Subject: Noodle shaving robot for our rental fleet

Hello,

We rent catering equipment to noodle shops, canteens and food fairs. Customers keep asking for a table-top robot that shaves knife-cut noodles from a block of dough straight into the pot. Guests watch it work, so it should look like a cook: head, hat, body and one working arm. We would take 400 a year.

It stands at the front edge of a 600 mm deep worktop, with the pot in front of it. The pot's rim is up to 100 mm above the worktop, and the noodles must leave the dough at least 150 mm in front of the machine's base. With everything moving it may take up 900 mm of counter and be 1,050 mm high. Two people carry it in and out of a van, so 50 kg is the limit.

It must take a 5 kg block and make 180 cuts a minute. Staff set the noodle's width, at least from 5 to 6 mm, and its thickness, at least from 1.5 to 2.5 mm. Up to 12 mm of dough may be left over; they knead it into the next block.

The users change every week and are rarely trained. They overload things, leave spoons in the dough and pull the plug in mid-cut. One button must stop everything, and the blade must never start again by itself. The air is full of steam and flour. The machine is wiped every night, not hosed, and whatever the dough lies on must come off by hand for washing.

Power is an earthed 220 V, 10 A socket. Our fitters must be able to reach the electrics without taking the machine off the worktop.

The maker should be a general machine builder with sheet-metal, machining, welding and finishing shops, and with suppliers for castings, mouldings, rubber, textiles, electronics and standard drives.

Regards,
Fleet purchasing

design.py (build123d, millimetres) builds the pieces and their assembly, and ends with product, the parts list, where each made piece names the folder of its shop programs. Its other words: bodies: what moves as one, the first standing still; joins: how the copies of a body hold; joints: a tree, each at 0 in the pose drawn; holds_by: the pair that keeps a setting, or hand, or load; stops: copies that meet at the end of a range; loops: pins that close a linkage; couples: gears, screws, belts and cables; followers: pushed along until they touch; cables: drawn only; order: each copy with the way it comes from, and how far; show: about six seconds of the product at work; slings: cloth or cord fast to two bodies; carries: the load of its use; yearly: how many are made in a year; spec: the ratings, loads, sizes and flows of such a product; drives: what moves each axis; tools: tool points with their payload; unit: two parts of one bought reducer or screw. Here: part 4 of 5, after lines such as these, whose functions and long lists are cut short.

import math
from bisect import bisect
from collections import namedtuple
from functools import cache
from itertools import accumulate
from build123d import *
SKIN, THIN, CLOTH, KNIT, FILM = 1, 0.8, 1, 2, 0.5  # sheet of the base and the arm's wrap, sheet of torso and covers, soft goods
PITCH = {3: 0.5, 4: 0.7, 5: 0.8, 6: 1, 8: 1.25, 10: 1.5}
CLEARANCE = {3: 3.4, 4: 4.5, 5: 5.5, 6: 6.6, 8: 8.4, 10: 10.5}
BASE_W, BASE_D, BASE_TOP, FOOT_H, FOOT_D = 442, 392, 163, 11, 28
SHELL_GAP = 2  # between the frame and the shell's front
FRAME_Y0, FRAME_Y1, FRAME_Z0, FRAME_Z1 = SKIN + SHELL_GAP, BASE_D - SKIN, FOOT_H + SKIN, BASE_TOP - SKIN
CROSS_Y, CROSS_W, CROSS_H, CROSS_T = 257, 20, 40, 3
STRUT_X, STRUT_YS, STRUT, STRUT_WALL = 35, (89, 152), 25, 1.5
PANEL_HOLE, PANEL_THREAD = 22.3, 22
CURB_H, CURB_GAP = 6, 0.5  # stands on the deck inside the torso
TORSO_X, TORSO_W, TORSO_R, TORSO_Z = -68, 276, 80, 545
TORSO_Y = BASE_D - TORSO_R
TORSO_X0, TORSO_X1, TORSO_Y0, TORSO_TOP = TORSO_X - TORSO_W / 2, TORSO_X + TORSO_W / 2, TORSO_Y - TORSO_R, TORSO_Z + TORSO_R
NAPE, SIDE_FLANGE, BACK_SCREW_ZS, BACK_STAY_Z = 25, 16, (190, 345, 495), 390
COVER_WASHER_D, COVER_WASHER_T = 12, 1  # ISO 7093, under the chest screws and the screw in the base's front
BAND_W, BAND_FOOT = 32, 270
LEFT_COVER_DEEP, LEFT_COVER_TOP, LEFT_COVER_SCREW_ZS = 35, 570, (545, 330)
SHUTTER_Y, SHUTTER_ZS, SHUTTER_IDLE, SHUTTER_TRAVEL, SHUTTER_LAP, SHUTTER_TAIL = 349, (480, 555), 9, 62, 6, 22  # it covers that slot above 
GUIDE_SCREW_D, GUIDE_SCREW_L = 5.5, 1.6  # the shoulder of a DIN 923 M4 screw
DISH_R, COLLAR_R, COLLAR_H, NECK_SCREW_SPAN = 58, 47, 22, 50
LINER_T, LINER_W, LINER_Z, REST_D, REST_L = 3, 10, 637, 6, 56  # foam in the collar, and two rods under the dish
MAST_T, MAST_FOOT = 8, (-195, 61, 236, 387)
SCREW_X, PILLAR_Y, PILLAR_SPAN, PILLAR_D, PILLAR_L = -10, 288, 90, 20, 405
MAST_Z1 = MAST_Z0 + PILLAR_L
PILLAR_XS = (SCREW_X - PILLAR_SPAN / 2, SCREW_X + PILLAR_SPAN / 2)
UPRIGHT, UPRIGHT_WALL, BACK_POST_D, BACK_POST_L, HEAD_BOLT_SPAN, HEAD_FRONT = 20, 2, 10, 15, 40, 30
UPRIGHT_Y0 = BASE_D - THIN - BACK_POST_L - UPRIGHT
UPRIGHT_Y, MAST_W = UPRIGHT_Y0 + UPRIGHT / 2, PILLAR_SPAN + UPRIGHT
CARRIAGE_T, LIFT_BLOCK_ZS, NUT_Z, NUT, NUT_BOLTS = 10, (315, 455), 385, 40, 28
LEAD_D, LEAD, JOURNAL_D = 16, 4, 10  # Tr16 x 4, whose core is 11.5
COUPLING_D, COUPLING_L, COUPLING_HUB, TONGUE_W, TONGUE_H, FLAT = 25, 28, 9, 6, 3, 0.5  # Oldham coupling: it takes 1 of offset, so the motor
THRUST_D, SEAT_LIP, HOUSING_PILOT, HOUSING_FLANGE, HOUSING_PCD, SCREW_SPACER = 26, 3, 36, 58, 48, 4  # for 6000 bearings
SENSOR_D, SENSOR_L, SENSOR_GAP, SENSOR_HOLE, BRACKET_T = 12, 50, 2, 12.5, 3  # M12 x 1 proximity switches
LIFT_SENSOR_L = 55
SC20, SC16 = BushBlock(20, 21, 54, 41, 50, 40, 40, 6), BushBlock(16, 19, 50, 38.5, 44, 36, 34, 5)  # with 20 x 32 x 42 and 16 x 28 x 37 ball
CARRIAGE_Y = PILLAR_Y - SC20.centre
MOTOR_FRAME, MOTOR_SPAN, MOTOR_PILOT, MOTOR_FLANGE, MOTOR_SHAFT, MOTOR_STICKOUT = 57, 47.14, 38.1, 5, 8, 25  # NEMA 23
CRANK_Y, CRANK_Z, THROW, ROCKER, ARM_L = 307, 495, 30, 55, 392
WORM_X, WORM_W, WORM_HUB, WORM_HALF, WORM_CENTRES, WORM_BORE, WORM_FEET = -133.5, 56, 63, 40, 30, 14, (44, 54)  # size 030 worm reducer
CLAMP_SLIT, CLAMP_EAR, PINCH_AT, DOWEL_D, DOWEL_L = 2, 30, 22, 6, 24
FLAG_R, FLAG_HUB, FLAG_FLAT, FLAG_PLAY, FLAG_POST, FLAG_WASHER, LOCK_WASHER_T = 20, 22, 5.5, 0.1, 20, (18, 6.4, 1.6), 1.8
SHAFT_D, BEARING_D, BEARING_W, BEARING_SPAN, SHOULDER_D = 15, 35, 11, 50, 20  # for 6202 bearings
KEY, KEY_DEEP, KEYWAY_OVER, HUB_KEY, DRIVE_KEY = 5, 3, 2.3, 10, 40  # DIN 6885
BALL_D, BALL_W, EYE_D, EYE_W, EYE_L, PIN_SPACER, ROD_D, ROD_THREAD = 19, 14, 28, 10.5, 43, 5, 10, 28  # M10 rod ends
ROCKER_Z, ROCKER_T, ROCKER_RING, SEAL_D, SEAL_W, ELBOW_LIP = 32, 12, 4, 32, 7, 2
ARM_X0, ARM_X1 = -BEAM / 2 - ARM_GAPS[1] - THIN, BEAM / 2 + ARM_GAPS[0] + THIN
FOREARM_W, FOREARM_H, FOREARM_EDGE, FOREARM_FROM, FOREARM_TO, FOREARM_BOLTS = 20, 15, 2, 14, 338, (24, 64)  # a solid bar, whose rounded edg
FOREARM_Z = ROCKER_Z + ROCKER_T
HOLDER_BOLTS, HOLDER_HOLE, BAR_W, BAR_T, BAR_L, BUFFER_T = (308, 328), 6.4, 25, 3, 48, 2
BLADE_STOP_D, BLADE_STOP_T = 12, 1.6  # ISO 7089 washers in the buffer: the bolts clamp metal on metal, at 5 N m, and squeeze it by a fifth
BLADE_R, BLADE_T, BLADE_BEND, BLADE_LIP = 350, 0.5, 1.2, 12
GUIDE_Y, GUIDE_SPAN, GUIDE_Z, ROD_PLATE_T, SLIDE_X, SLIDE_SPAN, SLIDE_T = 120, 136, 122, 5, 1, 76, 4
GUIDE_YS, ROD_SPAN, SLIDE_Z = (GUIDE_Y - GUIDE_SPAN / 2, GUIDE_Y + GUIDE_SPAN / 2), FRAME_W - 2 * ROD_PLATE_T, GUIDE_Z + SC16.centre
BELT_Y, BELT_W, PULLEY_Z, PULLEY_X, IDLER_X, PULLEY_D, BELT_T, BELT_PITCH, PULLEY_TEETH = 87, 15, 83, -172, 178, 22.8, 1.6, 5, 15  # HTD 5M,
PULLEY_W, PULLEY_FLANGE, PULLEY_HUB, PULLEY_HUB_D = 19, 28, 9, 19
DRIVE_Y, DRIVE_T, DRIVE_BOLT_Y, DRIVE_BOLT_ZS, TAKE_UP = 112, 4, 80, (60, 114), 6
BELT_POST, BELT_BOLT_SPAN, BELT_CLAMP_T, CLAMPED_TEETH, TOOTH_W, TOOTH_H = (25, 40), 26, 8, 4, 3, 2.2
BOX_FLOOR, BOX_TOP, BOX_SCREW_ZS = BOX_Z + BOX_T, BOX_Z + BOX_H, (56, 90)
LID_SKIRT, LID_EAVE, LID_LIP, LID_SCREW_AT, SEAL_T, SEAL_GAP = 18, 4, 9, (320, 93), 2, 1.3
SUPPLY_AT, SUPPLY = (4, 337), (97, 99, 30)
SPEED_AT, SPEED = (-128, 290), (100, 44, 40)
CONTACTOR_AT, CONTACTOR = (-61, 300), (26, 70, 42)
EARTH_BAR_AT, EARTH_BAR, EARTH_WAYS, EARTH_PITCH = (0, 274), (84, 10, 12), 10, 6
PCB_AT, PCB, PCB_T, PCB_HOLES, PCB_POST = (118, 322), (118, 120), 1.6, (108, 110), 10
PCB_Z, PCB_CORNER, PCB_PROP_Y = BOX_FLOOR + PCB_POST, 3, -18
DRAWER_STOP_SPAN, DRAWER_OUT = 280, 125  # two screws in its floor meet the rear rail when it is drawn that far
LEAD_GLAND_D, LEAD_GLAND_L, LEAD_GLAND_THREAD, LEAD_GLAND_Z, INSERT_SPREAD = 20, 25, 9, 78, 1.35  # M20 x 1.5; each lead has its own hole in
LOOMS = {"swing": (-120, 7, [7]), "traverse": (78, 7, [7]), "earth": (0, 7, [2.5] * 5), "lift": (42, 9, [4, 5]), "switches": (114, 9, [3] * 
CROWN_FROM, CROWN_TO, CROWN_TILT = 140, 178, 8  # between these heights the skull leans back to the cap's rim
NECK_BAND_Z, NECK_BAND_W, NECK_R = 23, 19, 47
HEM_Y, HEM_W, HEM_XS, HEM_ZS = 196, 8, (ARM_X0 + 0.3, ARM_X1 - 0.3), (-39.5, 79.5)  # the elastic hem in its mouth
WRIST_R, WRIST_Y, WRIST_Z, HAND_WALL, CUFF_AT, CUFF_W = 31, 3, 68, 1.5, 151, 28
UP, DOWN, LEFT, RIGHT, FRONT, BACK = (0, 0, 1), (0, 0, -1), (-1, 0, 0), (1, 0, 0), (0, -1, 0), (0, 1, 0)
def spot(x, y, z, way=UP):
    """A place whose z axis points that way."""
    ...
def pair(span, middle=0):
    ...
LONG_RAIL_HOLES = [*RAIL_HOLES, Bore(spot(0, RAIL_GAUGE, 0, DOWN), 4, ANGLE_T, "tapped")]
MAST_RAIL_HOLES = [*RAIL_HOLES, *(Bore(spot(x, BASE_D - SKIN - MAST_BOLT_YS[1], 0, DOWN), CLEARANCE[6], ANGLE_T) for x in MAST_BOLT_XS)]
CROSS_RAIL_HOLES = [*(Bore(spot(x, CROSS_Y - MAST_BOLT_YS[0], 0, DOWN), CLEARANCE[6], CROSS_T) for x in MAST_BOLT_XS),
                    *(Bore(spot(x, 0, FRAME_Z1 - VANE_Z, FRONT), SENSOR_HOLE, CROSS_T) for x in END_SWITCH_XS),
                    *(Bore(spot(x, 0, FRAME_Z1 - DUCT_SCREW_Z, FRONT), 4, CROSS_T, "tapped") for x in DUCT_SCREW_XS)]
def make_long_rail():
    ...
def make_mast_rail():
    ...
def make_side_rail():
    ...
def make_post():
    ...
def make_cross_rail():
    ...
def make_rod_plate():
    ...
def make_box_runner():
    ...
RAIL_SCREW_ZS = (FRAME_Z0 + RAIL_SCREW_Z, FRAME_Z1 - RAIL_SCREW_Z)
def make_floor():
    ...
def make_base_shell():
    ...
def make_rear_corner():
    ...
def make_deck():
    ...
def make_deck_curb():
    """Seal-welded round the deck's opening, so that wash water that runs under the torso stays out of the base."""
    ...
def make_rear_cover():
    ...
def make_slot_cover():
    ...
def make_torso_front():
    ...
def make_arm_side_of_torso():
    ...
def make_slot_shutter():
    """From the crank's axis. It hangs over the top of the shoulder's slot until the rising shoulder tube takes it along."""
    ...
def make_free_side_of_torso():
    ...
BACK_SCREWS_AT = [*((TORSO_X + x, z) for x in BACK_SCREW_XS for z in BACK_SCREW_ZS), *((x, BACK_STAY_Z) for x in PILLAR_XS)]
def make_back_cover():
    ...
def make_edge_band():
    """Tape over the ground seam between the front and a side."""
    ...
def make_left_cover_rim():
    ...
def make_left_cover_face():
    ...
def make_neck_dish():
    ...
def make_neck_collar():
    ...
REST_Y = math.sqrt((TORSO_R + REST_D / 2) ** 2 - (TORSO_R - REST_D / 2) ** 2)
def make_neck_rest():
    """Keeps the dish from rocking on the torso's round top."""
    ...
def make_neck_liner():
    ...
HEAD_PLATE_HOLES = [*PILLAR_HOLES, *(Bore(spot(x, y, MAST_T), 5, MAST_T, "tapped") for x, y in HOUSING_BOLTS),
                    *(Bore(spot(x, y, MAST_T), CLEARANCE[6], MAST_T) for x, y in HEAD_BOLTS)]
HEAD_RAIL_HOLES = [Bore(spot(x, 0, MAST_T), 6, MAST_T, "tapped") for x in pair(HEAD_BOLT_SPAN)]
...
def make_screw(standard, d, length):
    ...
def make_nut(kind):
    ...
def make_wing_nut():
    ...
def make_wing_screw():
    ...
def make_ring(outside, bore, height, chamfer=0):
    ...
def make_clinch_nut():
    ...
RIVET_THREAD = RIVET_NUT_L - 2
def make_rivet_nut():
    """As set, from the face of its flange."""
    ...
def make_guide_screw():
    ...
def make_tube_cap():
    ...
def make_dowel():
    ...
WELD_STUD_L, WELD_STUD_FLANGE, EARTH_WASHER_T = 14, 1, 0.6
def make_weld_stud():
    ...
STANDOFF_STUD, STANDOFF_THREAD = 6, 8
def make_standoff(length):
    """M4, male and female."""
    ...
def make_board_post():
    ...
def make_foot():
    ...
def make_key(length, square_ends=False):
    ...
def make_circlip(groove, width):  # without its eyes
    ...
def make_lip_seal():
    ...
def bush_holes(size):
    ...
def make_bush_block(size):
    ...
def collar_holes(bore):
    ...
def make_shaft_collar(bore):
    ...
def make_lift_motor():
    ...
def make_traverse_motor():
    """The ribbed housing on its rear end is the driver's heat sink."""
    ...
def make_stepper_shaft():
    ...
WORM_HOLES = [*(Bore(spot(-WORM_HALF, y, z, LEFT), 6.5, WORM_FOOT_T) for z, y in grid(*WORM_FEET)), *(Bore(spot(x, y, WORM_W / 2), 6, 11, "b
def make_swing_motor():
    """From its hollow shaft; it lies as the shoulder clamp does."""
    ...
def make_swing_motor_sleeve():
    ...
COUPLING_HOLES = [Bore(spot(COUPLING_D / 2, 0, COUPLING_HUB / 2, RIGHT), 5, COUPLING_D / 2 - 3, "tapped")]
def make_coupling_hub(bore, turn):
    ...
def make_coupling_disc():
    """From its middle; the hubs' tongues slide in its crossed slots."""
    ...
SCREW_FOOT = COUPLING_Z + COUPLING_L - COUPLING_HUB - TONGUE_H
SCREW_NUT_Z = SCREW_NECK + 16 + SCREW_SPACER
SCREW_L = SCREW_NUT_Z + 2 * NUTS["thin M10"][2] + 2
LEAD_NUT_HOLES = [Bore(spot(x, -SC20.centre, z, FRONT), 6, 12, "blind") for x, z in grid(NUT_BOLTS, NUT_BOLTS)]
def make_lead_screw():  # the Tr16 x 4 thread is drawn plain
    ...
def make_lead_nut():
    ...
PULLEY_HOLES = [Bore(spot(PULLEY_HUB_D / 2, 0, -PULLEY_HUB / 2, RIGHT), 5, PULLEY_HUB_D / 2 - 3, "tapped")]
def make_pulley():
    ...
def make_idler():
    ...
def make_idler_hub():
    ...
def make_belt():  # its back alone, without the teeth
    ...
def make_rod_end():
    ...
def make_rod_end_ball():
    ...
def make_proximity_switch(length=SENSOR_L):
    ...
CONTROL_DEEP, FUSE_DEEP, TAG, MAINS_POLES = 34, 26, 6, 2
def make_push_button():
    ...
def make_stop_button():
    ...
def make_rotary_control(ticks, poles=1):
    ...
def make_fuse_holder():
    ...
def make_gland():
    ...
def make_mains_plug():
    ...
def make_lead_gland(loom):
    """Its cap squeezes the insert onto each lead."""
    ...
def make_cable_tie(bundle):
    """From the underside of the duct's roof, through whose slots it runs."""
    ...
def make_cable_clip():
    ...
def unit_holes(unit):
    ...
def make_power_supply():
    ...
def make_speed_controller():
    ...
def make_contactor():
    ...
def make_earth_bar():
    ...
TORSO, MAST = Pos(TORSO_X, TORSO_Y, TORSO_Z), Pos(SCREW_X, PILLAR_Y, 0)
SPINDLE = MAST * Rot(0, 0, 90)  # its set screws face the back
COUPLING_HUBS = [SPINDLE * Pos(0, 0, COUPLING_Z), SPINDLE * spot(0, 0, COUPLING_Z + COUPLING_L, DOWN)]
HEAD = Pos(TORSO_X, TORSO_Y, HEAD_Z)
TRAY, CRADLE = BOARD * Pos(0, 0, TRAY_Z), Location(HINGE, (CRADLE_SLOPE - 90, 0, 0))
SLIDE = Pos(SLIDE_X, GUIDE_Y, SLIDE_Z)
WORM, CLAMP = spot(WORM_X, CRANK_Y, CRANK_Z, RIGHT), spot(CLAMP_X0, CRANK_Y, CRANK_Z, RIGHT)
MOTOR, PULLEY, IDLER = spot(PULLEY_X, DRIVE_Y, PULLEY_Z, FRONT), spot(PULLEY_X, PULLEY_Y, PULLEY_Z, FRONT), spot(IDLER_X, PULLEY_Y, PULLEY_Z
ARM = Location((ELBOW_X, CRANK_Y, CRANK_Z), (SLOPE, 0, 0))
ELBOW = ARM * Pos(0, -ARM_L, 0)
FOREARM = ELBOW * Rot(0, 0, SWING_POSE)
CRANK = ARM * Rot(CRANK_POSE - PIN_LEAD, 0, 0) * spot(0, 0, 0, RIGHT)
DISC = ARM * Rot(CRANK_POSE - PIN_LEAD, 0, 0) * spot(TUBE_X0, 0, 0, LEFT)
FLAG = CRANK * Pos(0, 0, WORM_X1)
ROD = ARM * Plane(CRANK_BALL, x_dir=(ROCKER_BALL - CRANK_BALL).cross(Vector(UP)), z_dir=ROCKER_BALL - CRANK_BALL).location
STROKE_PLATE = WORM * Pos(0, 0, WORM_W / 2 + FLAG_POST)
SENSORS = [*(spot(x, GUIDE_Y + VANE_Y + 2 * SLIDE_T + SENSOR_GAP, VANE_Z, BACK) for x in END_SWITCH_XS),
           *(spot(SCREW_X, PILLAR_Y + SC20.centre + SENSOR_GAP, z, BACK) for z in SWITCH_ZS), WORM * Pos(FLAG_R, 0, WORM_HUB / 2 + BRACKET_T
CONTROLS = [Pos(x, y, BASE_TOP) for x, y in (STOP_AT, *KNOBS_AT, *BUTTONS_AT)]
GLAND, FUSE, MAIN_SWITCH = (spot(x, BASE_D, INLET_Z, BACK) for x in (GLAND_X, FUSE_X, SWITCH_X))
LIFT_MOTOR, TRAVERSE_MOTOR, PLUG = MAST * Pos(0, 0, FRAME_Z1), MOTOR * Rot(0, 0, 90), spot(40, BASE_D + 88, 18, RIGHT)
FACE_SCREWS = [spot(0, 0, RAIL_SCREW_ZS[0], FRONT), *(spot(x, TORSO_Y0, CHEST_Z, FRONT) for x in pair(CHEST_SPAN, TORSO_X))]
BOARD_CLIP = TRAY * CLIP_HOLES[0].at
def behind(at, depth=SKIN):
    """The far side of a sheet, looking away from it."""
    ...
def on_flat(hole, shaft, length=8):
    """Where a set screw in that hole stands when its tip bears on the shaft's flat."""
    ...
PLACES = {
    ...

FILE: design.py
    "Shutter nut": [spot(TORSO_X0 + THIN, SHUTTER_Y, z, RIGHT) for z in SHUTTER_ZS],
    "Shutter screw": [spot(TORSO_X0, SHUTTER_Y, z, LEFT) for z in SHUTTER_ZS],
    "Chest screw": [at * Pos(0, 0, COVER_WASHER_T) for at in FACE_SCREWS[1:]],
    "Back post": [spot(x, UPRIGHT_Y0 + UPRIGHT, BACK_STAY_Z, BACK) for x in PILLAR_XS],
    "Back cover screw": [spot(x, BASE_D, z, BACK) for x, z in BACK_SCREWS_AT],
    "Left cover post": [spot(TORSO_X1, TORSO_Y, z, RIGHT) for z in LEFT_COVER_SCREW_ZS],
    "Left cover screw": [spot(TORSO_X1 + LEFT_COVER_DEEP + THIN, TORSO_Y, z, RIGHT) for z in LEFT_COVER_SCREW_ZS],
    "Edge band": [TORSO * Pos(x, 0, 0) for x in pair(TORSO_W - BAND_W)],
    "Neck rest": [spot(TORSO_X, y, TORSO_TOP - REST_D / 2, RIGHT) for y in pair(2 * REST_Y, TORSO_Y)],
    "Neck screw": [Pos(x, TORSO_Y, TORSO_TOP + 2 * SKIN) for x in pair(NECK_SCREW_SPAN, TORSO_X)],
    "Neck nut": [spot(x, TORSO_Y, TORSO_TOP - THIN - 0.1, DOWN) for x in pair(NECK_SCREW_SPAN, TORSO_X)],
}
SCREWS = {
    "Floor screw": ("ISO7380", 4, 6), "Shell screw": ("ISO7380", 4, 8), "Rear cover screw": ("ISO7380", 4, 6), "Back cover screw": ("ISO7380", 4, 6),
    "Chest screw": ("ISO7380", 4, 8), "Left cover screw": ("ISO7380", 4, 6), "Arm screw": ("ISO7380", 4, 6), "Box screw": ("ISO7380", 4, 6),
    "Neck screw": ("ISO7380", 4, 8), "Clip screw": ("ISO7380", 4, 6), "Stroke plate screw": ("ISO7380", 6, 30), "Unit screw": ("ISO7380", 3, 6), "Board screw": ("ISO7380", 3, 6),
    "Guide rod screw": ("ISO10642", 6, 16), "Bracket screw": ("ISO10642", 6, 16), "End screw": ("ISO10642", 6, 16), "Pillar screw": ("ISO10642", 8, 20),
    "Slide screw": ("ISO4762", 5, 12), "Belt screw": ("ISO4762", 5, 60), "Housing screw": ("ISO4762", 5, 12), "Traverse motor screw": ("ISO4762", 5, 10),
    "Mast bolt": ("ISO4762", 6, 20), "Worm screw": ("ISO7380", 6, 25), "Carriage screw": ("ISO4762", 6, 20), "Clamp screw": ("ISO4762", 6, 25), "Head plate screw": ("ISO4762", 6, 16),
    "Lift motor screw": ("ISO4762", 5, 12), "Flag screw": ("ISO4762", 6, 16), "Pinch screw": ("ISO4762", 8, 50), "Idler bolt": ("ISO4762", 8, 45),
    "Pin screw": ("ISO7380", 10, 30), "Forearm screw": ("ISO7380", 6, 25), "Blade bolt": ("ISO4017", 6, 30), "Tilt bolt": ("ISO4017", 8, 45), "Fork bolt": ("ISO4017", 8, 45),
    "Collar screw": ("ISO4026", 6, 6), "Coupling screw": ("ISO4026", 5, 8), "Pulley screw": ("ISO4026", 5, 6),
    "Hand screw": ("ISO7380", 4, 25), "Duct screw": ("ISO7380", 4, 6), "Drawer stop": ("ISO7380", 4, 16),
}


def placed(name, piece):
    return [at * piece for at in PLACES[name]]


def screws(name):
    return placed(name, make_screw(*SCREWS[name]))


if __name__ == "__main__":
    assembly = Compound(children=[
        *placed("Long rail", make_long_rail()),  # Long rail
        Location((0, FRAME_Y1, FRAME_Z1), (180, 0, 0)) * make_mast_rail(),  # Mast rail-1
        *placed("Side rail", make_side_rail()),  # Side rail
        *placed("Post", make_post()),  # Post
        Location((0, CROSS_Y, FRAME_Z1), (180, 0, 0)) * make_cross_rail(),  # Cross rail-1
        *placed("Rod plate", make_rod_plate()),  # Rod plate
        *placed("Box runner", make_box_runner()),  # Box runner
        *placed("Foot nut", make_nut("M10")),  # Foot nut
        *placed("Mast nut", make_nut("M6")),  # Mast nut
        *placed("Foot", make_foot()),  # Foot
        Pos(0, 0, FOOT_H) * make_floor(),  # Floor-1
        *screws("Floor screw"),  # Floor screw
        Pos(0, 0, FOOT_H) * make_base_shell(),  # Base shell-1
        *placed("Rear corner", make_rear_corner()),  # Rear corner
        Pos(0, 0, FRAME_Z1) * make_deck(),  # Deck-1
        Pos(TORSO_X, TORSO_Y0 + THIN + CURB_GAP, BASE_TOP) * make_deck_curb(),  # Deck curb-1
        spot(0, FRAME_Y0, RAIL_SCREW_ZS[0], FRONT) * make_ring(14, CLEARANCE[4], SHELL_GAP),  # Shell pad-1
        *placed("Cover washer", make_ring(COVER_WASHER_D, 4.3, COVER_WASHER_T)),  # Cover washer
        *screws("Shell screw"),  # Shell screw
        spot(0, BASE_D, 0, FRONT) * make_rear_cover(),  # Rear cover-1
        *screws("Rear cover screw"),  # Rear cover screw
        Pos(0, 0, BASE_TOP) * make_slot_cover(),  # Slot cover-1

        *placed("Guide rod", make_guide_rod()),  # Guide rod
        *screws("Guide rod screw"),  # Guide rod screw
        *placed("Traverse bushing", make_bush_block(SC16)),  # Traverse bushing
        *placed("Traverse collar", make_shaft_collar(SC16.rod)),  # Traverse collar
        *screws("Collar screw"),  # Collar screw
        SLIDE * make_slide_plate(),  # Slide plate-1
        *screws("Slide screw"),  # Slide screw
        Pos(STRUT_X, STRUT_YS[0], SLIDE_Z) * make_front_strut(),  # Front strut-1
        Pos(STRUT_X, STRUT_YS[1], SLIDE_Z) * make_rear_strut(),  # Rear strut-1
        Pos(SLIDE_X, BELT_Y, BELT_TOP) * make_belt_post(),  # Belt post-1
        Pos(SLIDE_X, BELT_Y, BELT_TOP - BELT_T - BELT_CLAMP_T) * make_belt_clamp(),  # Belt clamp-1
        *screws("Belt screw"),  # Belt screw
        MOTOR * make_motor_bracket(),  # Motor bracket-1
        TRAVERSE_MOTOR * make_traverse_motor(),  # Traverse motor-1
        MOTOR * make_stepper_shaft(),  # Traverse motor shaft-1
        *screws("Traverse motor screw"),  # Traverse motor screw
        PULLEY * make_pulley(),  # Pulley-1
        PULLEY * on_flat(PULLEY_HOLES[0], MOTOR_SHAFT, SCREWS["Pulley screw"][2]) * make_screw(*SCREWS["Pulley screw"]),  # Pulley screw-1
        spot(IDLER_X, DRIVE_Y, PULLEY_Z, FRONT) * make_idler_bracket(),  # Idler bracket-1
        IDLER * make_idler(),  # Idler-1
        IDLER * make_idler_hub(),  # Idler hub-1
        IDLER * Pos(0, 0, PULLEY_W + 0.1) * make_screw(*SCREWS["Idler bolt"]),  # Idler bolt-1
        spot(IDLER_X, DRIVE_Y, PULLEY_Z, BACK) * make_nut("M8"),  # Idler nut-1
        *placed("Bracket nut", make_nut("M6")),  # Bracket nut
        *screws("Bracket screw"),  # Bracket screw
        spot((PULLEY_X + IDLER_X) / 2, BELT_Y, PULLEY_Z, FRONT) * make_belt(),  # Belt-1

        CRADLE * make_cradle_arm(),  # Cradle arm-1
        *placed("Tube cap", make_tube_cap()),  # Tube cap
        *placed("Fork plate", make_fork_plate()),  # Fork plate
        *screws("Fork bolt"),  # Fork bolt
        *placed("Fork nut", make_nut("lock M8")),  # Fork nut
        TRAY * make_tray(),  # Tray-1
        *placed("Tray rib", make_tray_rib()),  # Tray rib
        *placed("Cheek", make_cheek()),  # Cheek
        spot(TUBE_RIGHT, HINGE.Y, HINGE.Z, RIGHT) * make_hinge_bush(),  # Hinge bush-1
        spot(TUBE_LEFT, HINGE.Y, HINGE.Z, LEFT) * make_free_bush(),  # Free bush-1
        *screws("Tilt bolt"),  # Tilt bolt
        *placed("Tilt washer", make_ring(16, 8.4, 1.6)),  # Tilt washer
        PLACES["Tilt washer"][0] * Pos(0, 0, 1.6) * make_nut("lock M8"),  # Hinge nut-1
        PLACES["Tilt washer"][1] * Pos(0, 0, 1.6) * make_wing_nut(),  # Wing nut-1
        BOARD * make_dough_board(),  # Dough board-1
        BOARD_CLIP * make_nut("M4"),  # Tray nut-1
        BOARD_CLIP * Pos(0, 0, 6.5) * make_wing_screw(),  # Wing screw-1

        Pos(*SUPPLY_AT, BOX_FLOOR) * make_power_supply(),  # Power supply-1
        Pos(*SPEED_AT, BOX_FLOOR) * make_speed_controller(),  # Speed controller-1
        Pos(*CONTACTOR_AT, BOX_FLOOR) * make_contactor(),  # Contactor-1
        Pos(*EARTH_BAR_AT, BOX_FLOOR) * make_earth_bar(),  # Earth bar-1
        *placed("Board post", make_board_post()),  # Board post
        *screws("Unit screw"),  # Unit screw
        Pos(*PCB_AT, PCB_Z) * make_control_board(),  # Control board-1
        *screws("Board screw"),  # Board screw
        BOX * make_control_box(),  # Control box-1
        LID * make_box_lid(),  # Box lid-1
        spot(0, LID_Y1 + SEAL_T, BOX_TOP, FRONT) * make_lid_seal(),  # Lid seal-1
        *placed("Box nut", make_clinch_nut()),  # Box nut
        *screws("Box screw"),  # Box screw
        *placed("Motor gland", make_lead_gland("swing")),  # Motor gland
        LEAD_GLANDS["earth"] * make_lead_gland("earth"),  # Earth gland-1
        LEAD_GLANDS["lift"] * make_lead_gland("lift"),  # Lift gland-1
        *placed("Signal gland", make_lead_gland("switches")),  # Signal gland
        *placed("Lead gland nut", make_nut("gland M20")),  # Lead gland nut
        *placed("Drawer stop nut", make_clinch_nut()),  # Drawer stop nut
        *screws("Drawer stop"),  # Drawer stop
        Pos(0, 0, 0) * make_cable_duct(),  # Cable duct-1
        *placed("Duct nut", make_clinch_nut()),  # Duct nut
        *screws("Duct screw"),  # Duct screw
        *placed("Cable tie", make_cable_tie(LOOMS["swing"][1])),  # Cable tie
        *placed("Loom tie", make_cable_tie(LOOMS["lift"][1])),  # Loom tie
        *placed("Weld stud", make_weld_stud()),  # Weld stud
        *placed("Earth nut", make_nut("M5")),  # Earth nut
        *placed("Earth washer", make_ring(10, 5.3, EARTH_WASHER_T)),  # Earth washer
        CONTROLS[0] * make_stop_button(),  # Stop button-1
        CONTROLS[1] * make_rotary_control(10),  # Speed knob-1
        *placed("Size knob", make_rotary_control(10)),  # Size knob
        *placed("Push button", make_push_button()),  # Push button
        MAIN_SWITCH * make_rotary_control(2, MAINS_POLES),  # Main switch-1
        *placed("Panel nut", make_nut("panel M22")),  # Panel nut
        FUSE * make_fuse_holder(),  # Fuse holder-1
        behind(FUSE) * make_nut("thin M12"),  # Fuse holder nut-1
        GLAND * make_gland(),  # Gland-1
        behind(GLAND) * make_nut("thin M16"),  # Gland nut-1
        PLUG * make_mains_plug(),  # Mains plug-1
        *placed("Travel switch", make_proximity_switch()),  # Travel switch
        *placed("Lift switch", make_proximity_switch(LIFT_SENSOR_L)),  # Lift switch
        SENSORS[4] * make_proximity_switch(),  # Stroke sensor-1
        *placed("Switch nut", make_nut("thin M12")),  # Switch nut

        MAST * Pos(0, 0, FRAME_Z1) * make_mast_foot(),  # Mast foot-1
        *placed("Upright", make_upright()),  # Upright
        Pos(SCREW_X, UPRIGHT_Y, MAST_Z1 - MAST_T) * make_head_rail(),  # Head rail-1
        *placed("Chest stay", make_chest_stay()),  # Chest stay
        *placed("Switch plate", make_switch_plate()),  # Switch plate
        *placed("Cable clip", make_cable_clip()),  # Cable clip
        *screws("Clip screw"),  # Clip screw
        *screws("Mast bolt"),  # Mast bolt
        *placed("Pillar", make_pillar()),  # Pillar
        *screws("Pillar screw"),  # Pillar screw
        *placed("Lift collar", make_shaft_collar(PILLAR_D)),  # Lift collar
        MAST * Pos(0, 0, MAST_Z1) * make_head_plate(),  # Head plate-1
        *screws("Head plate screw"),  # Head plate screw
        LIFT_MOTOR * make_lift_motor(),  # Lift motor-1
        SPINDLE * Pos(0, 0, FRAME_Z1) * make_stepper_shaft(),  # Lift motor shaft-1
        *screws("Lift motor screw"),  # Lift motor screw
        COUPLING_HUBS[0] * make_coupling_hub(MOTOR_SHAFT, 0),  # Lower coupling hub-1
        COUPLING_HUBS[0] * Pos(0, 0, COUPLING_L / 2) * make_coupling_disc(),  # Coupling disc-1
        COUPLING_HUBS[1] * make_coupling_hub(JOURNAL_D, 90),  # Upper coupling hub-1
        *screws("Coupling screw"),  # Coupling screw
        SPINDLE * Pos(0, 0, SCREW_FOOT) * make_lead_screw(),  # Lead screw-1
        MAST * Pos(0, 0, NUT_Z) * make_lead_nut(),  # Lead nut-1
        MAST * Pos(0, 0, HOUSING_Z) * make_screw_housing(),  # Screw housing-1
        *screws("Housing screw"),  # Housing screw
        *placed("Screw bearing", make_ring(THRUST_D, 15.2, 8, 0.3)),  # Screw bearing
        *placed("Screw bearing", make_ring(15.1, JOURNAL_D, 8, 0.3)),  # Screw bearing ring
        MAST * Pos(0, 0, HOUSING_Z + HOUSING_GROOVE[1]) * make_circlip(HOUSING_GROOVE[0], 1.2),  # Screw circlip-1
        MAST * Pos(0, 0, HOUSING_Z + HOUSING_GROOVE[1]) * make_screw_spacer(),  # Screw spacer-1
        *placed("Screw nut", make_nut("thin M10")),  # Screw nut

        spot(SCREW_X, CARRIAGE_Y, NUT_Z, FRONT) * make_lift_carriage(),  # Lift carriage-1
        *placed("Lift bushing", make_bush_block(SC20)),  # Lift bushing
        *screws("Carriage screw"),  # Carriage screw
        CLAMP * make_shoulder_clamp(),  # Shoulder clamp-1
        spot(STRIP_X, CRANK_Y, CRANK_Z, RIGHT) * make_slot_strip(),  # Slot strip-1
        *screws("Clamp screw"),  # Clamp screw
        CLAMP * CLAMP_HOLES[5].at * make_screw(*SCREWS["Pinch screw"]),  # Pinch screw-1
        CLAMP * spot(TUBE_IN[1][0] / 2, 0, PINCH_AT, RIGHT) * make_dowel(),  # Clamp dowel-1
        WORM * make_swing_motor(),  # Swing motor-1
        *screws("Worm screw"),  # Worm screw
        *placed("Worm nut", make_nut("lock M6")),  # Worm nut
        CRANK * Pos(0, 0, WORM_X0) * make_swing_motor_sleeve(),  # Swing motor sleeve-1
        FLAG * make_stroke_flag(),  # Stroke flag-1
        FLAG * Pos(0, 0, BRACKET_T) * make_ring(*FLAG_WASHER),  # Flag washer-1
        FLAG * Pos(0, 0, BRACKET_T + FLAG_WASHER[2]) * make_ring(10.8, 6.5, LOCK_WASHER_T),  # Lock washer-1
        FLAG * Pos(0, 0, BRACKET_T + FLAG_WASHER[2] + LOCK_WASHER_T) * make_screw(*SCREWS["Flag screw"]),  # Flag screw-1
        *placed("Stroke post", make_ring(10, 6.4, FLAG_POST)),  # Stroke post
        STROKE_PLATE * make_stroke_plate(),  # Stroke plate-1
        *screws("Stroke plate screw"),  # Stroke plate screw

        ARM * make_arm_beam(),  # Arm beam-1
        ARM * spot(TUBE_X0, 0, 0, RIGHT) * make_shoulder_tube(),  # Shoulder tube-1
        ELBOW * make_elbow_housing(),  # Elbow housing-1
        *placed("Arm bearing", make_ring(BEARING_D, 21.5, BEARING_W, 0.3)),  # Arm bearing
        *placed("Arm bearing", make_ring(21.4, SHAFT_D, BEARING_W, 0.3)),  # Arm bearing ring
        ELBOW * Pos(0, 0, ELBOW_GROOVE[1]) * make_circlip(ELBOW_GROOVE[0], 1.5),  # Elbow circlip-1
        ELBOW * Pos(0, 0, SEAL_Z) * make_lip_seal(),  # Lip seal-1
        CRANK * make_crank_shaft(),  # Crank shaft-1
        CRANK * Pos(WORM_BORE / 2 - KEY_DEEP, 0, DRIVE_KEY_AT + DRIVE_KEY / 2) * make_key(DRIVE_KEY),  # Drive key-1
        *placed("Hub key", make_key(HUB_KEY, square_ends=True)),  # Hub key
        DISC * make_crank_disc(),  # Crank disc-1
        *placed("End washer", make_end_washer()),  # End washer
        *screws("End screw"),  # End screw
        *placed("Pin spacer", make_pin_spacer()),  # Pin spacer
        *placed("Rod end ball", make_rod_end_ball()),  # Rod end ball
        *screws("Pin screw"),  # Pin screw
        *placed("Rod end", make_rod_end()),  # Rod end
        *placed("Rod nut", make_nut("thin M10")),  # Rod nut
        ROD * Pos(0, 0, EYE_L - ROD_ENGAGED) * make_pull_rod(),  # Pull rod-1
        ROD * Pos(0, 0, (ROD_CENTRES - SHEATH_L) / 2) * make_rod_sheath(),  # Rod sheath-1
        FOREARM * make_elbow_shaft(),  # Elbow shaft-1
        FOREARM * Pos(0, 0, LOWER_BEARING_Z + BEARING_W) * make_elbow_spacer(),  # Elbow spacer-1
        ELBOW * Pos(0, 0, LOWER_BEARING_Z + BEARING_W) * make_outer_spacer(),  # Outer spacer-1
        FOREARM * Pos(0, 0, ROCKER_Z - ROCKER_RING) * make_rocker_spacer(),  # Rocker spacer-1
        FOREARM * Pos(0, 0, ROCKER_Z) * make_rocker(),  # Rocker-1
        ARM * spot(ARM_X0, 0, 0, RIGHT) * make_arm_wrap(),  # Arm wrap-1
        ARM * spot(ARM_X1 - THIN, 0, 0, RIGHT) * make_arm_inner_side(),  # Arm inner side-1
        ARM * spot(ARM_X0, 0, 0, RIGHT) * make_arm_cover(),  # Arm cover-1
        *placed("Arm post", make_arm_post()),  # Arm post
        *screws("Arm screw"),  # Arm screw

        FOREARM * Pos(0, 0, FOREARM_Z + FOREARM_H / 2) * make_forearm(),  # Forearm-1
        *screws("Forearm screw"),  # Forearm screw
        FOREARM * Pos(0, 0, BLADE_Z) * make_blade_buffer(),  # Blade buffer-1
        *placed("Blade washer", make_ring(BLADE_STOP_D, HOLDER_HOLE, BLADE_STOP_T)),  # Blade washer
        FOREARM * Pos(0, 0, BLADE_Z) * make_blade(),  # Blade-1
        FOREARM * Pos(0, 0, BLADE_Z - BLADE_T - BAR_T) * make_blade_bar(),  # Blade bar-1
        *screws("Blade bolt"),  # Blade bolt
        *placed("Blade nut", make_nut("lock M6")),  # Blade nut
        FOREARM * make_hand(),  # Hand-1
        *placed("Hand nut", make_rivet_nut()),  # Hand nut
        *screws("Hand screw"),  # Hand screw
        FOREARM * spot(CUFF_AT, WRIST_Y, WRIST_Z, RIGHT) * make_cuff(),  # Cuff-1
        ELBOW * make_sleeve(),  # Sleeve-1
        ELBOW * spot(0, HEM_Y, 0, FRONT) * make_sleeve_hem(),  # Sleeve hem-1

        TORSO * make_torso_front(),  # Torso front-1
        spot(TORSO_X0, TORSO_Y, TORSO_Z, RIGHT) * make_arm_side_of_torso(),  # Arm side of torso-1
        spot(TORSO_X1 - THIN, TORSO_Y, TORSO_Z, RIGHT) * make_free_side_of_torso(),  # Free side of torso-1
        *placed("Torso nut", make_clinch_nut()),  # Torso nut
        *placed("Shutter nut", make_clinch_nut()),  # Shutter nut
        spot(TORSO_X0 - (GUIDE_SCREW_L + SKIN) / 2, CRANK_Y, CRANK_Z, RIGHT) * make_slot_shutter(),  # Slot shutter-1
        *placed("Shutter screw", make_guide_screw()),  # Shutter screw
        *screws("Chest screw"),  # Chest screw
        *placed("Edge band", make_edge_band()),  # Edge band
        *placed("Back post", make_back_post()),  # Back post
        spot(0, BASE_D, 0, FRONT) * make_back_cover(),  # Back cover-1
        *screws("Back cover screw"),  # Back cover screw
        *placed("Left cover post", make_standoff(LEFT_COVER_DEEP)),  # Left cover post
        spot(TORSO_X1, TORSO_Y, LEFT_COVER_TOP, RIGHT) * make_left_cover_rim(),  # Left cover rim-1
        spot(TORSO_X1 + LEFT_COVER_DEEP, TORSO_Y, LEFT_COVER_TOP, RIGHT) * make_left_cover_face(),  # Left cover face-1
        *screws("Left cover screw"),  # Left cover screw
        Pos(TORSO_X, TORSO_Y, TORSO_TOP) * make_neck_dish(),  # Neck dish-1
        Pos(TORSO_X, TORSO_Y, TORSO_TOP + SKIN) * make_neck_collar(),  # Neck collar-1
        *placed("Neck rest", make_neck_rest()),  # Neck rest
        Pos(TORSO_X, TORSO_Y, LINER_Z) * make_neck_liner(),  # Neck liner-1
        *screws("Neck screw"),  # Neck screw
        *placed("Neck nut", make_nut("M4")),  # Neck nut
        HEAD * make_head(),  # Head-1
        HEAD * Pos(0, 0, NECK_BAND_Z) * make_neck_band(),  # Neck band-1
        HEAD * Location((0, 0, CROWN_TO), (-CROWN_TILT, 0, 0)) * make_cap(),  # Cap-1
    ])


# ---------------------------------------------------------------- the product

STEEL, STRONG_STEEL, STAINLESS = "mild steel S235", "structural steel S355", "stainless steel 304"
PAINTED, ZINC, MIRROR, BRUSHED = "grey paint", "zinc steel", "chrome", "stainless steel"


def thread(male, d, pitch, start, end):
    return {"male": male, "d": d, "pitch": pitch, "from": list(start), "to": list(end)}


def tapped(holes):
    return [thread(False, h.d, PITCH[h.d], h.at.position, (h.at * Pos(0, 0, -h.depth)).position) for h in holes if h.kind in ("tapped", "blind")]


def along_z(male, d, pitch, z0, z1):
    return thread(male, d, pitch, (0, 0, z0), (0, 0, z1))


def made(name, material, finish, holes=(), **more):
    return {name: {"folder": name.lower().replace(" ", "_"), "material": material, "finish": finish, **({"threads": tapped(holes)} if tapped(holes) else {}), **more}}


def bought(name, what, finish=None, material=None, grams=None, threads=None, **more):
    told = {"finish": finish, "material": material, "grams": grams, "threads": threads, **more}
    return {name: {"bought": what, **{k: v for k, v in told.items() if v}}}


def every(*names):
    return [f"{name}-{k + 1}" for name in names for k in range(len(PLACES.get(name.removesuffix(" ring"), [0])))]

def some(name, *numbers):
    return [f"{name}-{k}" for k in numbers]


def point(at, x=0, y=0, z=0):
    return [round(v, 3) for v in (at * Pos(x, y, z)).position]


def heading(at, x=0, y=0, z=1):
    return [round(v, 6) for v in (at * Pos(x, y, z)).position - at.position]


def put(copies, way=None, travel=60, **more):
    copies = every(*copies.split(", ")) if isinstance(copies, str) and copies[0] != "@" else [copies] if isinstance(copies, str) else copies
    return {"put": copies, **({"from": list(way), "travel": travel} if way else {}), **more}


def group(name, *steps):
    return {"group": name, "steps": list(steps)}


def earth_point(k, way):
    """A stud, and the two nuts and the serrated washer that hold its one ring tag."""
    return [put([name], way, 20) for name in (f"Weld stud-{k}", f"Earth nut-{2 * k - 1}", f"Earth washer-{k}", f"Earth nut-{2 * k}")]


def threaded_on(rod, way, name, k):
    """Over the fixed end of a guide rod, which is drawn back through its bore meanwhile."""
    return put([f"{name}-{k}"], path=[[way * (ROD_SPAN / 2 - 50) - PLACES[name][k - 1].position.X, 0, 0], [0, 0, -50], [0, 20, -100]], aside={f"Guide rod-{rod}": [-way * 80, 0, 0]})


def joined(how, *pairs):
    return [[a, b, how] for a, others in pairs for b in others]


LIFT_DRIVE = "stepper motor NEMA 23, 57 x 56, 1.8 degrees, 2 A, 1.2 N m"
TRAVERSE_DRIVE = "closed-loop stepper motor NEMA 23 with encoder and driver built in, 57 x 112, 24 V, 2.2 N m, step and direction inputs, alarm output"
SWING_DRIVE = "DC worm gear motor 220 V 250 W, size 030, 1500 rpm, 7.5:1"
LEAD_SET, ROD_END, IDLER_UNIT = "lead screw Tr16x4, ends machined, with bronze nut in a steel block", "rod end SI10 M10", f"idler HTD 5M {PULLEY_TEETH} teeth on ball bearings"
COUPLING = "Oldham coupling 25 x 28, bores 8 and 10, 2 N m"
PROXIMITY = "inductive proximity switch M12x1, 4 mm range, 24 V NPN"
KNOB = "panel potentiometer 22 mm, 10 kohm, IP65, with knob and scale"
PANEL_THREADS, SENSOR_THREADS = [along_z(True, PANEL_THREAD, 1, 0, -CONTROL_DEEP)], [along_z(True, SENSOR_D, 1, 0, SENSOR_L)]
PIECES = [
    made("Long rail", STEEL, PAINTED, LONG_RAIL_HOLES), made("Mast rail", STEEL, PAINTED, MAST_RAIL_HOLES), made("Side rail", STEEL, PAINTED), made("Post", STEEL, PAINTED),
    made("Cross rail", STEEL, PAINTED, CROSS_RAIL_HOLES), made("Rod plate", STEEL, PAINTED), made("Box runner", STEEL, PAINTED),
    made("Floor", "aluminium 5052-H32", "aluminium"), made("Base shell", STAINLESS, BRUSHED), made("Rear corner", STAINLESS, BRUSHED), made("Deck", STAINLESS, MIRROR), made("Rear cover", STAINLESS, BRUSHED),
    made("Deck curb", STAINLESS, BRUSHED), made("Slot cover", "PET", "clear"),
    made("Guide rod", "hardened shaft steel", MIRROR, GUIDE_END_HOLES), made("Slide plate", STAINLESS, BRUSHED), made("Front strut", STAINLESS, BRUSHED),
    made("Rear strut", STAINLESS, BRUSHED), made("Belt post", "aluminium 6061-T6", "aluminium"), made("Belt clamp", "aluminium 6061-T6", "aluminium", BELT_CLAMP_HOLES),
    made("Motor bracket", STEEL, ZINC), made("Idler bracket", STEEL, ZINC),
    made("Cradle arm", STAINLESS, BRUSHED), made("Fork plate", STAINLESS, BRUSHED), made("Hinge bush", STAINLESS, BRUSHED), made("Free bush", STAINLESS, BRUSHED),
    made("Tray", STAINLESS, BRUSHED), made("Tray rib", STAINLESS, BRUSHED), made("Cheek", STAINLESS, BRUSHED), made("Dough board", "plywood", "maple"),
    made("Control board", "FR4", "green plastic"), made("Control box", "aluminium 5052-H32", "aluminium"), made("Box lid", "aluminium 5052-H32", "aluminium"),
    made("Lid seal", "foam", "grey rubber"), made("Cable duct", "aluminium 5052-H32", "aluminium"),
    made("Mast foot", STEEL, PAINTED), made("Upright", STEEL, PAINTED), made("Back post", STEEL, PAINTED, BACK_POST_HOLES), made("Head rail", STEEL, PAINTED, HEAD_RAIL_HOLES),
    made("Chest stay", STEEL, PAINTED, STAY_HOLES), made("Switch plate", STEEL, PAINTED), made("Head plate", "aluminium 6061-T6", "aluminium", HEAD_PLATE_HOLES),
    made("Pillar", "hardened shaft steel", MIRROR, PILLAR_END_HOLES),
    made("Screw housing", "aluminium 6061-T6", "aluminium"), made("Screw spacer", "steel C45", "blackened steel"),
    made("Lift carriage", STRONG_STEEL, ZINC), made("Shoulder clamp", "aluminium 6061-T6", "aluminium", CLAMP_HOLES), made("Slot strip", STAINLESS, BRUSHED),
    made("Stroke flag", STEEL, ZINC), made("Stroke plate", STEEL, ZINC),
    made("Arm beam", STEEL, PAINTED), made("Arm post", STEEL, PAINTED, ARM_POST_HOLES), made("Shoulder tube", STEEL, PAINTED), made("Elbow housing", STEEL, PAINTED),
    made("Crank shaft", "steel C45", "blackened steel", CRANK_SHAFT_HOLES), made("Elbow shaft", "steel 42CrMo4", "blackened steel", ELBOW_SHAFT_HOLES),
    made("Crank disc", "steel C45", "blackened steel", DISC_HOLES), made("End washer", "steel C45", "blackened steel"), made("Pin spacer", "steel C45", "blackened steel"),
    made("Pull rod", "steel C45", "blackened steel", threads=[along_z(True, ROD_D, PITCH[ROD_D], 0, ROD_THREAD), along_z(True, ROD_D, PITCH[ROD_D], ROD_L, ROD_L - ROD_THREAD)]),
    made("Rod sheath", "PVC", "black plastic"), made("Elbow spacer", "steel C45", "blackened steel"), made("Outer spacer", STEEL, "blackened steel"),
    made("Rocker spacer", "steel C45", "blackened steel"), made("Rocker", STRONG_STEEL, "blackened steel", ROCKER_HOLES),
    made("Arm wrap", STAINLESS, BRUSHED), made("Arm inner side", STAINLESS, MIRROR), made("Arm cover", STAINLESS, BRUSHED),
    made("Forearm", "aluminium 6061-T6", "aluminium"),
    made("Blade buffer", "silicone", "grey rubber"), made("Blade", "stainless steel 420", BRUSHED), made("Blade bar", STAINLESS, BRUSHED),
    made("Hand", "PVC", "#e6dfc4 plastic"), made("Cuff", "fabric", "#8c1620 fabric"), made("Sleeve", "fabric", "#86a044 fabric"), made("Sleeve hem", "rubber", "#86a044 fabric"),
    made("Torso front", STAINLESS, MIRROR), made("Arm side of torso", STAINLESS, MIRROR), made("Free side of torso", STAINLESS, MIRROR), made("Back cover", STAINLESS, BRUSHED),
    made("Slot shutter", STAINLESS, MIRROR), made("Edge band", "PET", "#d8301e plastic"), made("Left cover rim", STAINLESS, MIRROR), made("Left cover face", STAINLESS, MIRROR),
    made("Neck dish", STAINLESS, MIRROR), made("Neck collar", STAINLESS, MIRROR), made("Neck rest", STAINLESS, MIRROR), made("Neck liner", "foam", "grey rubber"),
    made("Head", "PVC", "#ecccc0 plastic"), made("Neck band", "fabric", "#8c1620 fabric"), made("Cap", "fabric", "#e6e4fa fabric"),

    *(bought(name, f"{standard} M{d}x{length}", BRUSHED if standard in ("ISO7380", "ISO4017") else None) for name, (standard, d, length) in SCREWS.items()),
    bought("Foot nut", "ISO4032 M10"), bought("Idler nut", "ISO4032 M8"), bought("Hinge nut", "ISO7040 M8"), bought("Wing nut", "DIN315 M8"), bought("Tilt washer", "ISO7089 M8"),
    bought("Fork nut", "ISO7040 M8"), bought("Clamp dowel", f"ISO2338 {DOWEL_D}x{DOWEL_L}"), bought("Shutter nut", "CLINCH M4"),
    bought("Shutter screw", "slotted shoulder screw DIN 923 M4, shoulder 1.6 long", BRUSHED, STAINLESS, None, [along_z(True, 4, PITCH[4], 0, -5)]),
    bought("Earth washer", "serrated lock washer DIN 6798 A5.3", BRUSHED, STAINLESS), bought("Shell pad", "self-adhesive rubber washer 14 x 4.5 x 2", "black rubber", "rubber EPDM"),
    bought("Earth nut", "ISO4032 M5"), *(bought(name, "CLINCH M4") for name in ("Box nut", "Torso nut", "Drawer stop nut", "Duct nut")), bought("Neck nut", "ISO4032 M4"),
    bought("Mast nut", "ISO4032 M6"), bought("Bracket nut", "ISO4032 M6"), bought("Worm nut", "ISO7040 M6"), bought("Tray nut", "ISO4032 M4", BRUSHED, STAINLESS),
    bought("Weld stud", f"weld stud ISO 13918 M5x{WELD_STUD_L}", BRUSHED, STAINLESS, None, [along_z(True, 5, PITCH[5], WELD_STUD_L, WELD_STUD_FLANGE)]),
    bought("Switch nut", "ISO4035 M12x1"), bought("Screw nut", "ISO4035 M10x1"), bought("Fuse holder nut", "ISO4035 M12x1"), bought("Rod nut", "ISO4035 M10"),
    bought("Blade nut", "ISO7040 M6"), bought("Blade washer", "ISO7089 M6", BRUSHED, STAINLESS), bought("Gland", "GLAND M16"), bought("Gland nut", "ISO4035 M16x1.5"),
    bought("Screw bearing", "BEARING 6000"), bought("Screw bearing ring", "BEARING 6000"), bought("Arm bearing", "BEARING 6202"), bought("Arm bearing ring", "BEARING 6202"),
    bought("Hand nut", "blind rivet nut M4, closed end, knurled", BRUSHED, STAINLESS, None, [along_z(False, 4, PITCH[4], 0, RIVET_THREAD)], set=True),
    bought("Tube cap", f"weld-on end cap for square tube {STRUT} x {STRUT}", BRUSHED, STAINLESS),
    bought("Wing screw", "wing screw DIN 316 M4x10", BRUSHED, STAINLESS, 4, [along_z(True, 4, PITCH[4], 0, -10)]),
    bought("Flag washer", "large washer ISO 7093 M6", ZINC, STEEL), bought("Cover washer", "large washer ISO 7093 M4", BRUSHED, STAINLESS),
    bought("Lock washer", "wedge lock washer pair DIN 25201 M6", ZINC, "steel C45"), bought("Stroke post", f"spacer sleeve 10 x {FLAG_POST} for M6", ZINC, STEEL),
    bought("Left cover post", f"hex standoff M4x{LEFT_COVER_DEEP}, male and female", BRUSHED, STAINLESS, None,
           [along_z(True, 4, PITCH[4], 0, -STANDOFF_STUD), along_z(False, 4, PITCH[4], LEFT_COVER_DEEP, LEFT_COVER_DEEP - STANDOFF_THREAD)]),
    bought("Board post", f"hex standoff M3x{PCB_POST}, female", "brass", "brass C360", None, [along_z(False, 3, PITCH[3], PCB_POST, 0)]),
    bought("Foot", "rubber foot 28 x 11 with M10 stud", "black rubber", "rubber", 22, [along_z(True, 10, PITCH[10], 0, 16)]),
    *(bought(name, f"parallel key DIN 6885 {form} 5x5x{length}", "steel", "steel C45")
      for name, form, length in (("Hub key", "B", HUB_KEY), ("Drive key", "A", DRIVE_KEY))),
    bought("Screw circlip", "circlip DIN 472 26x1.2", "blackened steel", "spring steel", flexible=True),
    bought("Elbow circlip", "circlip DIN 472 35x1.5", "blackened steel", "spring steel", flexible=True),
    bought("Lip seal", "radial shaft seal 20x32x7 NBR", "black rubber", "rubber NBR", 6),
    bought("Traverse bushing", "linear ball bushing block SC16UU", "aluminium", "aluminium 6061-T6", 190, tapped(bush_holes(SC16))),
    bought("Lift bushing", "linear ball bushing block SC20UU", "aluminium", "aluminium 6061-T6", 240, tapped(bush_holes(SC20))),
    bought("Traverse collar", "shaft collar DIN 705 A16", ZINC, STEEL, 38, tapped(collar_holes(SC16.rod))),
    bought("Lift collar", "shaft collar DIN 705 A20", ZINC, STEEL, 52, tapped(collar_holes(PILLAR_D))),
    bought("Lift motor", LIFT_DRIVE, "black paint", STEEL, 720), bought("Lift motor shaft", LIFT_DRIVE, "steel", "steel C45", 18),
    bought("Traverse motor", TRAVERSE_DRIVE, "black paint", STEEL, 1300), bought("Traverse motor shaft", TRAVERSE_DRIVE, "steel", "steel C45", 18),
    bought("Swing motor", SWING_DRIVE, "#3c6ea5 paint", STEEL, 4600, tapped(WORM_HOLES)), bought("Swing motor sleeve", SWING_DRIVE, "steel", "steel C45", 160),
    *(bought(name, COUPLING, "aluminium", "aluminium 6061-T6", None, tapped(COUPLING_HOLES)) for name in ("Lower coupling hub", "Upper coupling hub")),
    bought("Coupling disc", COUPLING, "black plastic", "acetal (POM)"),
    bought("Lead screw", LEAD_SET, "steel", "steel C45", 520, [along_z(True, JOURNAL_D, 1, SCREW_L, SCREW_NUT_Z - 2)]),
    bought("Lead nut", LEAD_SET, "steel", "steel C45", 455, tapped(LEAD_NUT_HOLES)),
    bought("Pulley", f"toothed pulley HTD 5M {PULLEY_TEETH} teeth, 8 bore", "aluminium", "aluminium 6061-T6", 24, tapped(PULLEY_HOLES)),
    bought("Idler", IDLER_UNIT, "aluminium", "aluminium 6061-T6", 20), bought("Idler hub", IDLER_UNIT, "steel", "steel C45", 22),
    bought("Belt", "toothed belt HTD 775-5M-15", "black rubber", "rubber CR", 46),
    bought("Rod end", ROD_END, ZINC, "steel C45", 60, [along_z(False, ROD_D, PITCH[ROD_D], EYE_L, EYE_L - ROD_ENGAGED - 2)]), bought("Rod end ball", ROD_END, MIRROR, "bearing steel 100Cr6", 16),
    bought("Travel switch", PROXIMITY, MIRROR, "brass C360", 30, SENSOR_THREADS), bought("Stroke sensor", PROXIMITY, MIRROR, "brass C360", 30, SENSOR_THREADS),
    bought("Lift switch", f"{PROXIMITY}, long", MIRROR, "brass C360", 32, [along_z(True, SENSOR_D, 1, 0, LIFT_SENSOR_L)]),
    bought("Stop button", "emergency stop button 22 mm, latching, two NC contacts, IP65, 24 V 6 A", "#e0452c plastic", "PC", 45, PANEL_THREADS),
    bought("Push button", "push button 22 mm, changeover, IP65, 24 V", BRUSHED, STAINLESS, 30, PANEL_THREADS),
    *(bought(name, KNOB, "black plastic", "PC", 25, PANEL_THREADS) for name in ("Speed knob", "Size knob")),
    bought("Main switch", "rotary main switch 22 mm, two-pole, 250 V 10 A", "black plastic", "PC", 35, PANEL_THREADS),
    bought("Panel nut", "panel nut M22x1", MIRROR, "brass C360", 4, [along_z(False, PANEL_THREAD, 1, 0, 3)]),
    bought("Fuse holder", "panel fuse holder with fuse 5x20 T4 A 250 V", "black plastic", "PBT-GF30 V0", 9, [along_z(True, SENSOR_D, 1, 0, -14)]),
    bought("Mains plug", "earthed mains plug 250 V 10 A, moulded on its cord", "black plastic", "PVC", 45),
    bought("Cable clip", "nylon P-clip for 11 mm", "black plastic", "PA6", 1),
    *(bought(f"{name} gland", f"cable gland M20x1.5 with strain relief, {insert}", "grey plastic", "PA6 V0", 10, [along_z(True, LEAD_GLAND_D, 1.5, 0, -LEAD_GLAND_THREAD)])
      for name, insert in (("Motor", "insert 1 x 7"), ("Earth", "slit insert 5 x 2.5"), ("Lift", "slit insert 4 and 5"), ("Signal", "slit insert 6 x 3"))),
    bought("Lead gland nut", "lock nut M20x1.5 for cable glands", "grey plastic", "PA6 V0", 2, [along_z(False, LEAD_GLAND_D, 1.5, 0, NUTS["gland M20"][2])]),
    *(bought(name, "nylon cable tie 4.8 x 120", "black plastic", "PA6", 0.5, flexible=True) for name in ("Cable tie", "Loom tie")),
    bought("Power supply", "enclosed power supply 220 V to 24 V 3.2 A 75 W", "aluminium", "aluminium 5052-H32", 250, tapped(unit_holes("supply"))),
    bought("Speed controller", "DC motor speed controller 220 V 4 A, with safely isolated 5 V PWM input", "black paint", "aluminium 6063-T6", 220, tapped(unit_holes("speed"))),
    bought("Contactor", "contactor, two-pole 250 V 25 A with auxiliary contact, coil 24 V DC", "grey plastic", "PA6-GF30 V0", 140, tapped(unit_holes("contactor"))),
    bought("Earth bar", f"earth terminal bar, {EARTH_WAYS} spring terminals", "brass", "brass C360", 60, tapped(unit_holes("earth"))),
]

SLOPE_UP, SQUARE = heading(ARM, 0, 1, 0), heading(ARM)
UNDER, OUTWARD = heading(ARM, z=-1), heading(FOREARM, 1, 0, 0)
SWING_ENDS = (-33.3, 33)  # where the linkage turns back
FLAG_WAY = [[4, 0, 0], [0, -8, 0], [0, 0, 42], [0, 54, 0], [0, 0, -48], [0, 90, 0]]  # off its shaft, over the sensor's post and out at the back
SETTING_SCREWS = some("Carriage screw", 2, 3, 6, 7, 18, 19)
HOLDING_SCREWS = [name for name in every("Carriage screw") if name not in SETTING_SCREWS]

# Set screws, and every screw on the carriage, the crank and the forearm that has no lock nut or lock washer, go in with thread locker.
ORDER = [
    put(["Long rail-1"]), put(some("Side rail", 1, 2), UP), put(["Long rail-2"], UP), put("Foot nut", UP),
    *earth_point(1, UP), put("Box runner, Post", UP), put("Rod plate", UP, 120),
    put(some("Side rail", 3, 4), UP), put(["Long rail-3"], UP),
    group("mast rail", put("Mast rail"), put(some("Mast nut", 2, 4), DOWN, 30)), put("@mast rail", UP),
    group("cross rail", put("Cross rail"), put(some("Mast nut", 1, 3), DOWN, 50)), put("@cross rail", UP),
    put(["Guide rod-1"], RIGHT, 450), threaded_on(1, -1, "Traverse collar", 2), *(threaded_on(1, -1, "Traverse bushing", k) for k in (3, 1)), threaded_on(1, -1, "Traverse collar", 1),
    put(["Guide rod screw-1"], LEFT, 30), put(some("Collar screw", 1, 2), path=[[0, 30, 0], [-40, 0, 0], [0, 0, 120]]),
    put(["Guide rod-2"], LEFT, 450), *(threaded_on(2, 1, "Traverse bushing", k) for k in (2, 4)), put(["Guide rod screw-2"], RIGHT, 30),
    group("slide", put("Slide plate"), put("Front strut, Rear strut", UP), put(some("Tube cap", 1, 2), UP, 20)),
    put("@slide", path=[[0, 0, 1], [0, 6, 0], [0, 0, 80]]), put("Slide screw", UP),
    group("traverse drive", put("Motor bracket"), put(some("Bracket nut", 1, 2), RIGHT, 20), put("Traverse motor, Traverse motor shaft", BACK), put("Traverse motor screw", BACK, 125),
          put("Pulley", FRONT), put("Pulley screw", RIGHT, 20)),
    put("@traverse drive", path=[[25, 0, 0], [0, 0, -140]]), put(some("Bracket screw", 1, 2), LEFT, 30),
    group("idler", put("Idler bracket"), put(some("Bracket nut", 3, 4), LEFT, 20), put("Idler, Idler hub", FRONT), put("Idler bolt", FRONT), put("Idler nut", BACK, 20)),
    put("@idler", path=[[-25, 0, 0], [0, 0, -140]]), put(some("Bracket screw", 3, 4), RIGHT, 30),
    put("Belt post", DOWN, 160), put("Belt", in_place="threaded"), put("Belt clamp", path=[[0, 0, -8], [0, 50, 0], [0, 0, -100]]), put("Belt screw", UP, 80),
    put("Travel switch", BACK, 50), put(some("Switch nut", 1, 3), BACK, 40), put(some("Switch nut", 2, 4), path=[[0, -30, 0], [0, 0, -140]]),
    group("duct", put("Cable duct"), put("Duct nut", UP, 10), put("Cable tie, Loom tie", in_place="tied")),
    put("@duct", path=[[0, 0, -70], [0, -10, 0], [0, 0, -90]]), put(some("Duct screw", 1, 2, 3), path=[[0, -30, 0], [0, 0, 160]]),
    put("Floor", DOWN), put("Floor screw, Foot", DOWN, 30), put(some("Duct screw", 4, 5), DOWN, 20), put("Shell pad", FRONT, 20),
    group("hood", put("Base shell"), put("Rear corner", BACK), put("Deck", UP), put("Deck curb", UP), *earth_point(2, DOWN),
          put("Stop button, Speed knob, Size knob, Push button", UP), put(some("Panel nut", *range(1, 9)), DOWN)),
    put("@hood", UP, 340), put(some("Shell screw", 2, 3, 4, 5), BACK, 20), put(["Cover washer-1"], FRONT, 20), put(["Shell screw-1"], FRONT, 20), put("Slot cover", UP, 180),
    group("mast", put("Mast foot"), put("Upright, Chest stay", UP), put("Head rail", UP), put("Switch plate", FRONT, 40), put("Back post", BACK, 20),
          *earth_point(4, UP), put("Cable clip", LEFT), put("Clip screw", LEFT),
          put("Pillar", UP), put(some("Pillar screw", 1, 2), DOWN, 30), put("Lift motor, Lift motor shaft", DOWN), put("Lift motor screw", DOWN, 70),
          put("Lower coupling hub, Coupling disc, Upper coupling hub", UP), put(["Coupling screw-1"], BACK, 20), put(["Lift collar-1"], UP, 380), put(["Collar screw-3"], BACK, 20),
          # The right bushings are tightened on a pillar's offcut. Two screws, finger-tight, hold each left one and the nut; these are tightened, and the others go in,
          # once the pillars and the thrust bearing have lined them up.
          group("carriage", put("Lift carriage"), put("Lift bushing", BACK), put("Lead screw, Lead nut", BACK), put("Swing motor, Swing motor sleeve", BACK),
                put(some("Worm nut", 1, 2), LEFT, 20), put(some("Worm nut", 3, 4), RIGHT, 20), put(HOLDING_SCREWS + every("Worm screw"), FRONT, 30),
                put("Shoulder clamp", LEFT), put("Slot strip", LEFT), put("Clamp screw", FRONT, 30), put("Stroke post", RIGHT, 180),
                group("stroke sensor", put("Stroke plate"), put("Stroke sensor", RIGHT), put(["Switch nut-9"], RIGHT), put(["Switch nut-10"], LEFT, 30)),
                put("@stroke sensor", RIGHT, 180), put("Stroke plate screw", RIGHT, 180)),
          put("@carriage", UP, 400), put(SETTING_SCREWS[:-2], FRONT, 30), put(["Lift collar-2"], UP), put(["Collar screw-4"], BACK, 20),
          put("Head plate", UP), put(some("Pillar screw", 3, 4) + every("Head plate screw"), UP, 40),
          group("thrust bearing", put("Screw housing"), put(["Screw bearing-1", "Screw bearing ring-1"], UP), put(["Screw bearing-2", "Screw bearing ring-2"], UP), put("Screw circlip", UP, 20)),
          put("@thrust bearing", UP), put("Screw spacer", UP, 40), put(["Screw nut-1"], UP, 30), put(["Screw nut-2"], UP, 30),
          put(SETTING_SCREWS[-2:], FRONT, 30), put("Housing screw", UP, 40), put(["Coupling screw-2"], BACK, 20),  # with the carriage wound to the top
          put(some("Switch nut", 6, 8), path=[[0, -6, 0], [0, 0, -40]]), put("Lift switch", BACK, 70), put(some("Switch nut", 5, 7), BACK, 40)),
    put("@mast", UP, 200), put("Mast bolt", UP, 40),
    group("electrics", put("Control box"), put(some("Box nut", 1, 2, 3, 4), FRONT, 10), put(["Box nut-5"], RIGHT, 10), put(["Box nut-6"], LEFT, 10),
          put("Motor gland, Earth gland, Lift gland, Signal gland", FRONT, 20), put("Lead gland nut", BACK, 20), put("Drawer stop nut", UP, 10), put("Drawer stop", UP, 30),
          put("Power supply, Speed controller, Contactor, Earth bar, Board post", UP, 80), put("Unit screw", DOWN, 20), put("Control board", UP), put("Board screw", UP),
          group("inlet", put("Rear cover"), *earth_point(3, FRONT), put("Gland, Fuse holder, Main switch", BACK), put(["Gland nut-1", "Fuse holder nut-1", "Panel nut-9"], FRONT)),
          put("@inlet", BACK), put(some("Box screw", 1, 2, 3, 4), BACK, 20),
          # The open drawer is now set down behind the base. The leads are laid through ties and glands and plugged in, and both are drawn tight.
          group("lid", put("Box lid"), put("Lid seal", BACK, 20)), put("@lid", UP), put(["Box screw-5"], LEFT, 20), put(["Box screw-6"], RIGHT, 20)),
    put("@electrics", path=[[0, DRAWER_OUT - 1, 0], [0, 0, 12], [0, 70, 0]]), put("Rear cover screw", BACK, 20),
    group("torso", put("Torso front"),
          group("arm side", put("Arm side of torso"), put(some("Torso nut", 1, 2, 3), FRONT, 10), put("Shutter nut", RIGHT, 10), *earth_point(5, RIGHT)), put("@arm side", LEFT),
          group("free side", put("Free side of torso"), put(some("Torso nut", 4, 5, 6), FRONT, 10), put(some("Torso nut", 7, 8), LEFT, 10)), put("@free side", RIGHT),
          put("Edge band", UP, 380), group("dish", put("Neck dish"), put("Neck rest", DOWN, 20)), put("@dish", UP),
          put("Neck collar", UP), put("Neck screw", UP), put("Neck nut", DOWN, 20), put("Neck liner", UP, 30)),
    put("@torso", UP, 480), put(some("Cover washer", 2, 3), FRONT, 20), put("Chest screw", FRONT, 20), put("Slot shutter", LEFT, 20), put("Shutter screw", LEFT, 20),
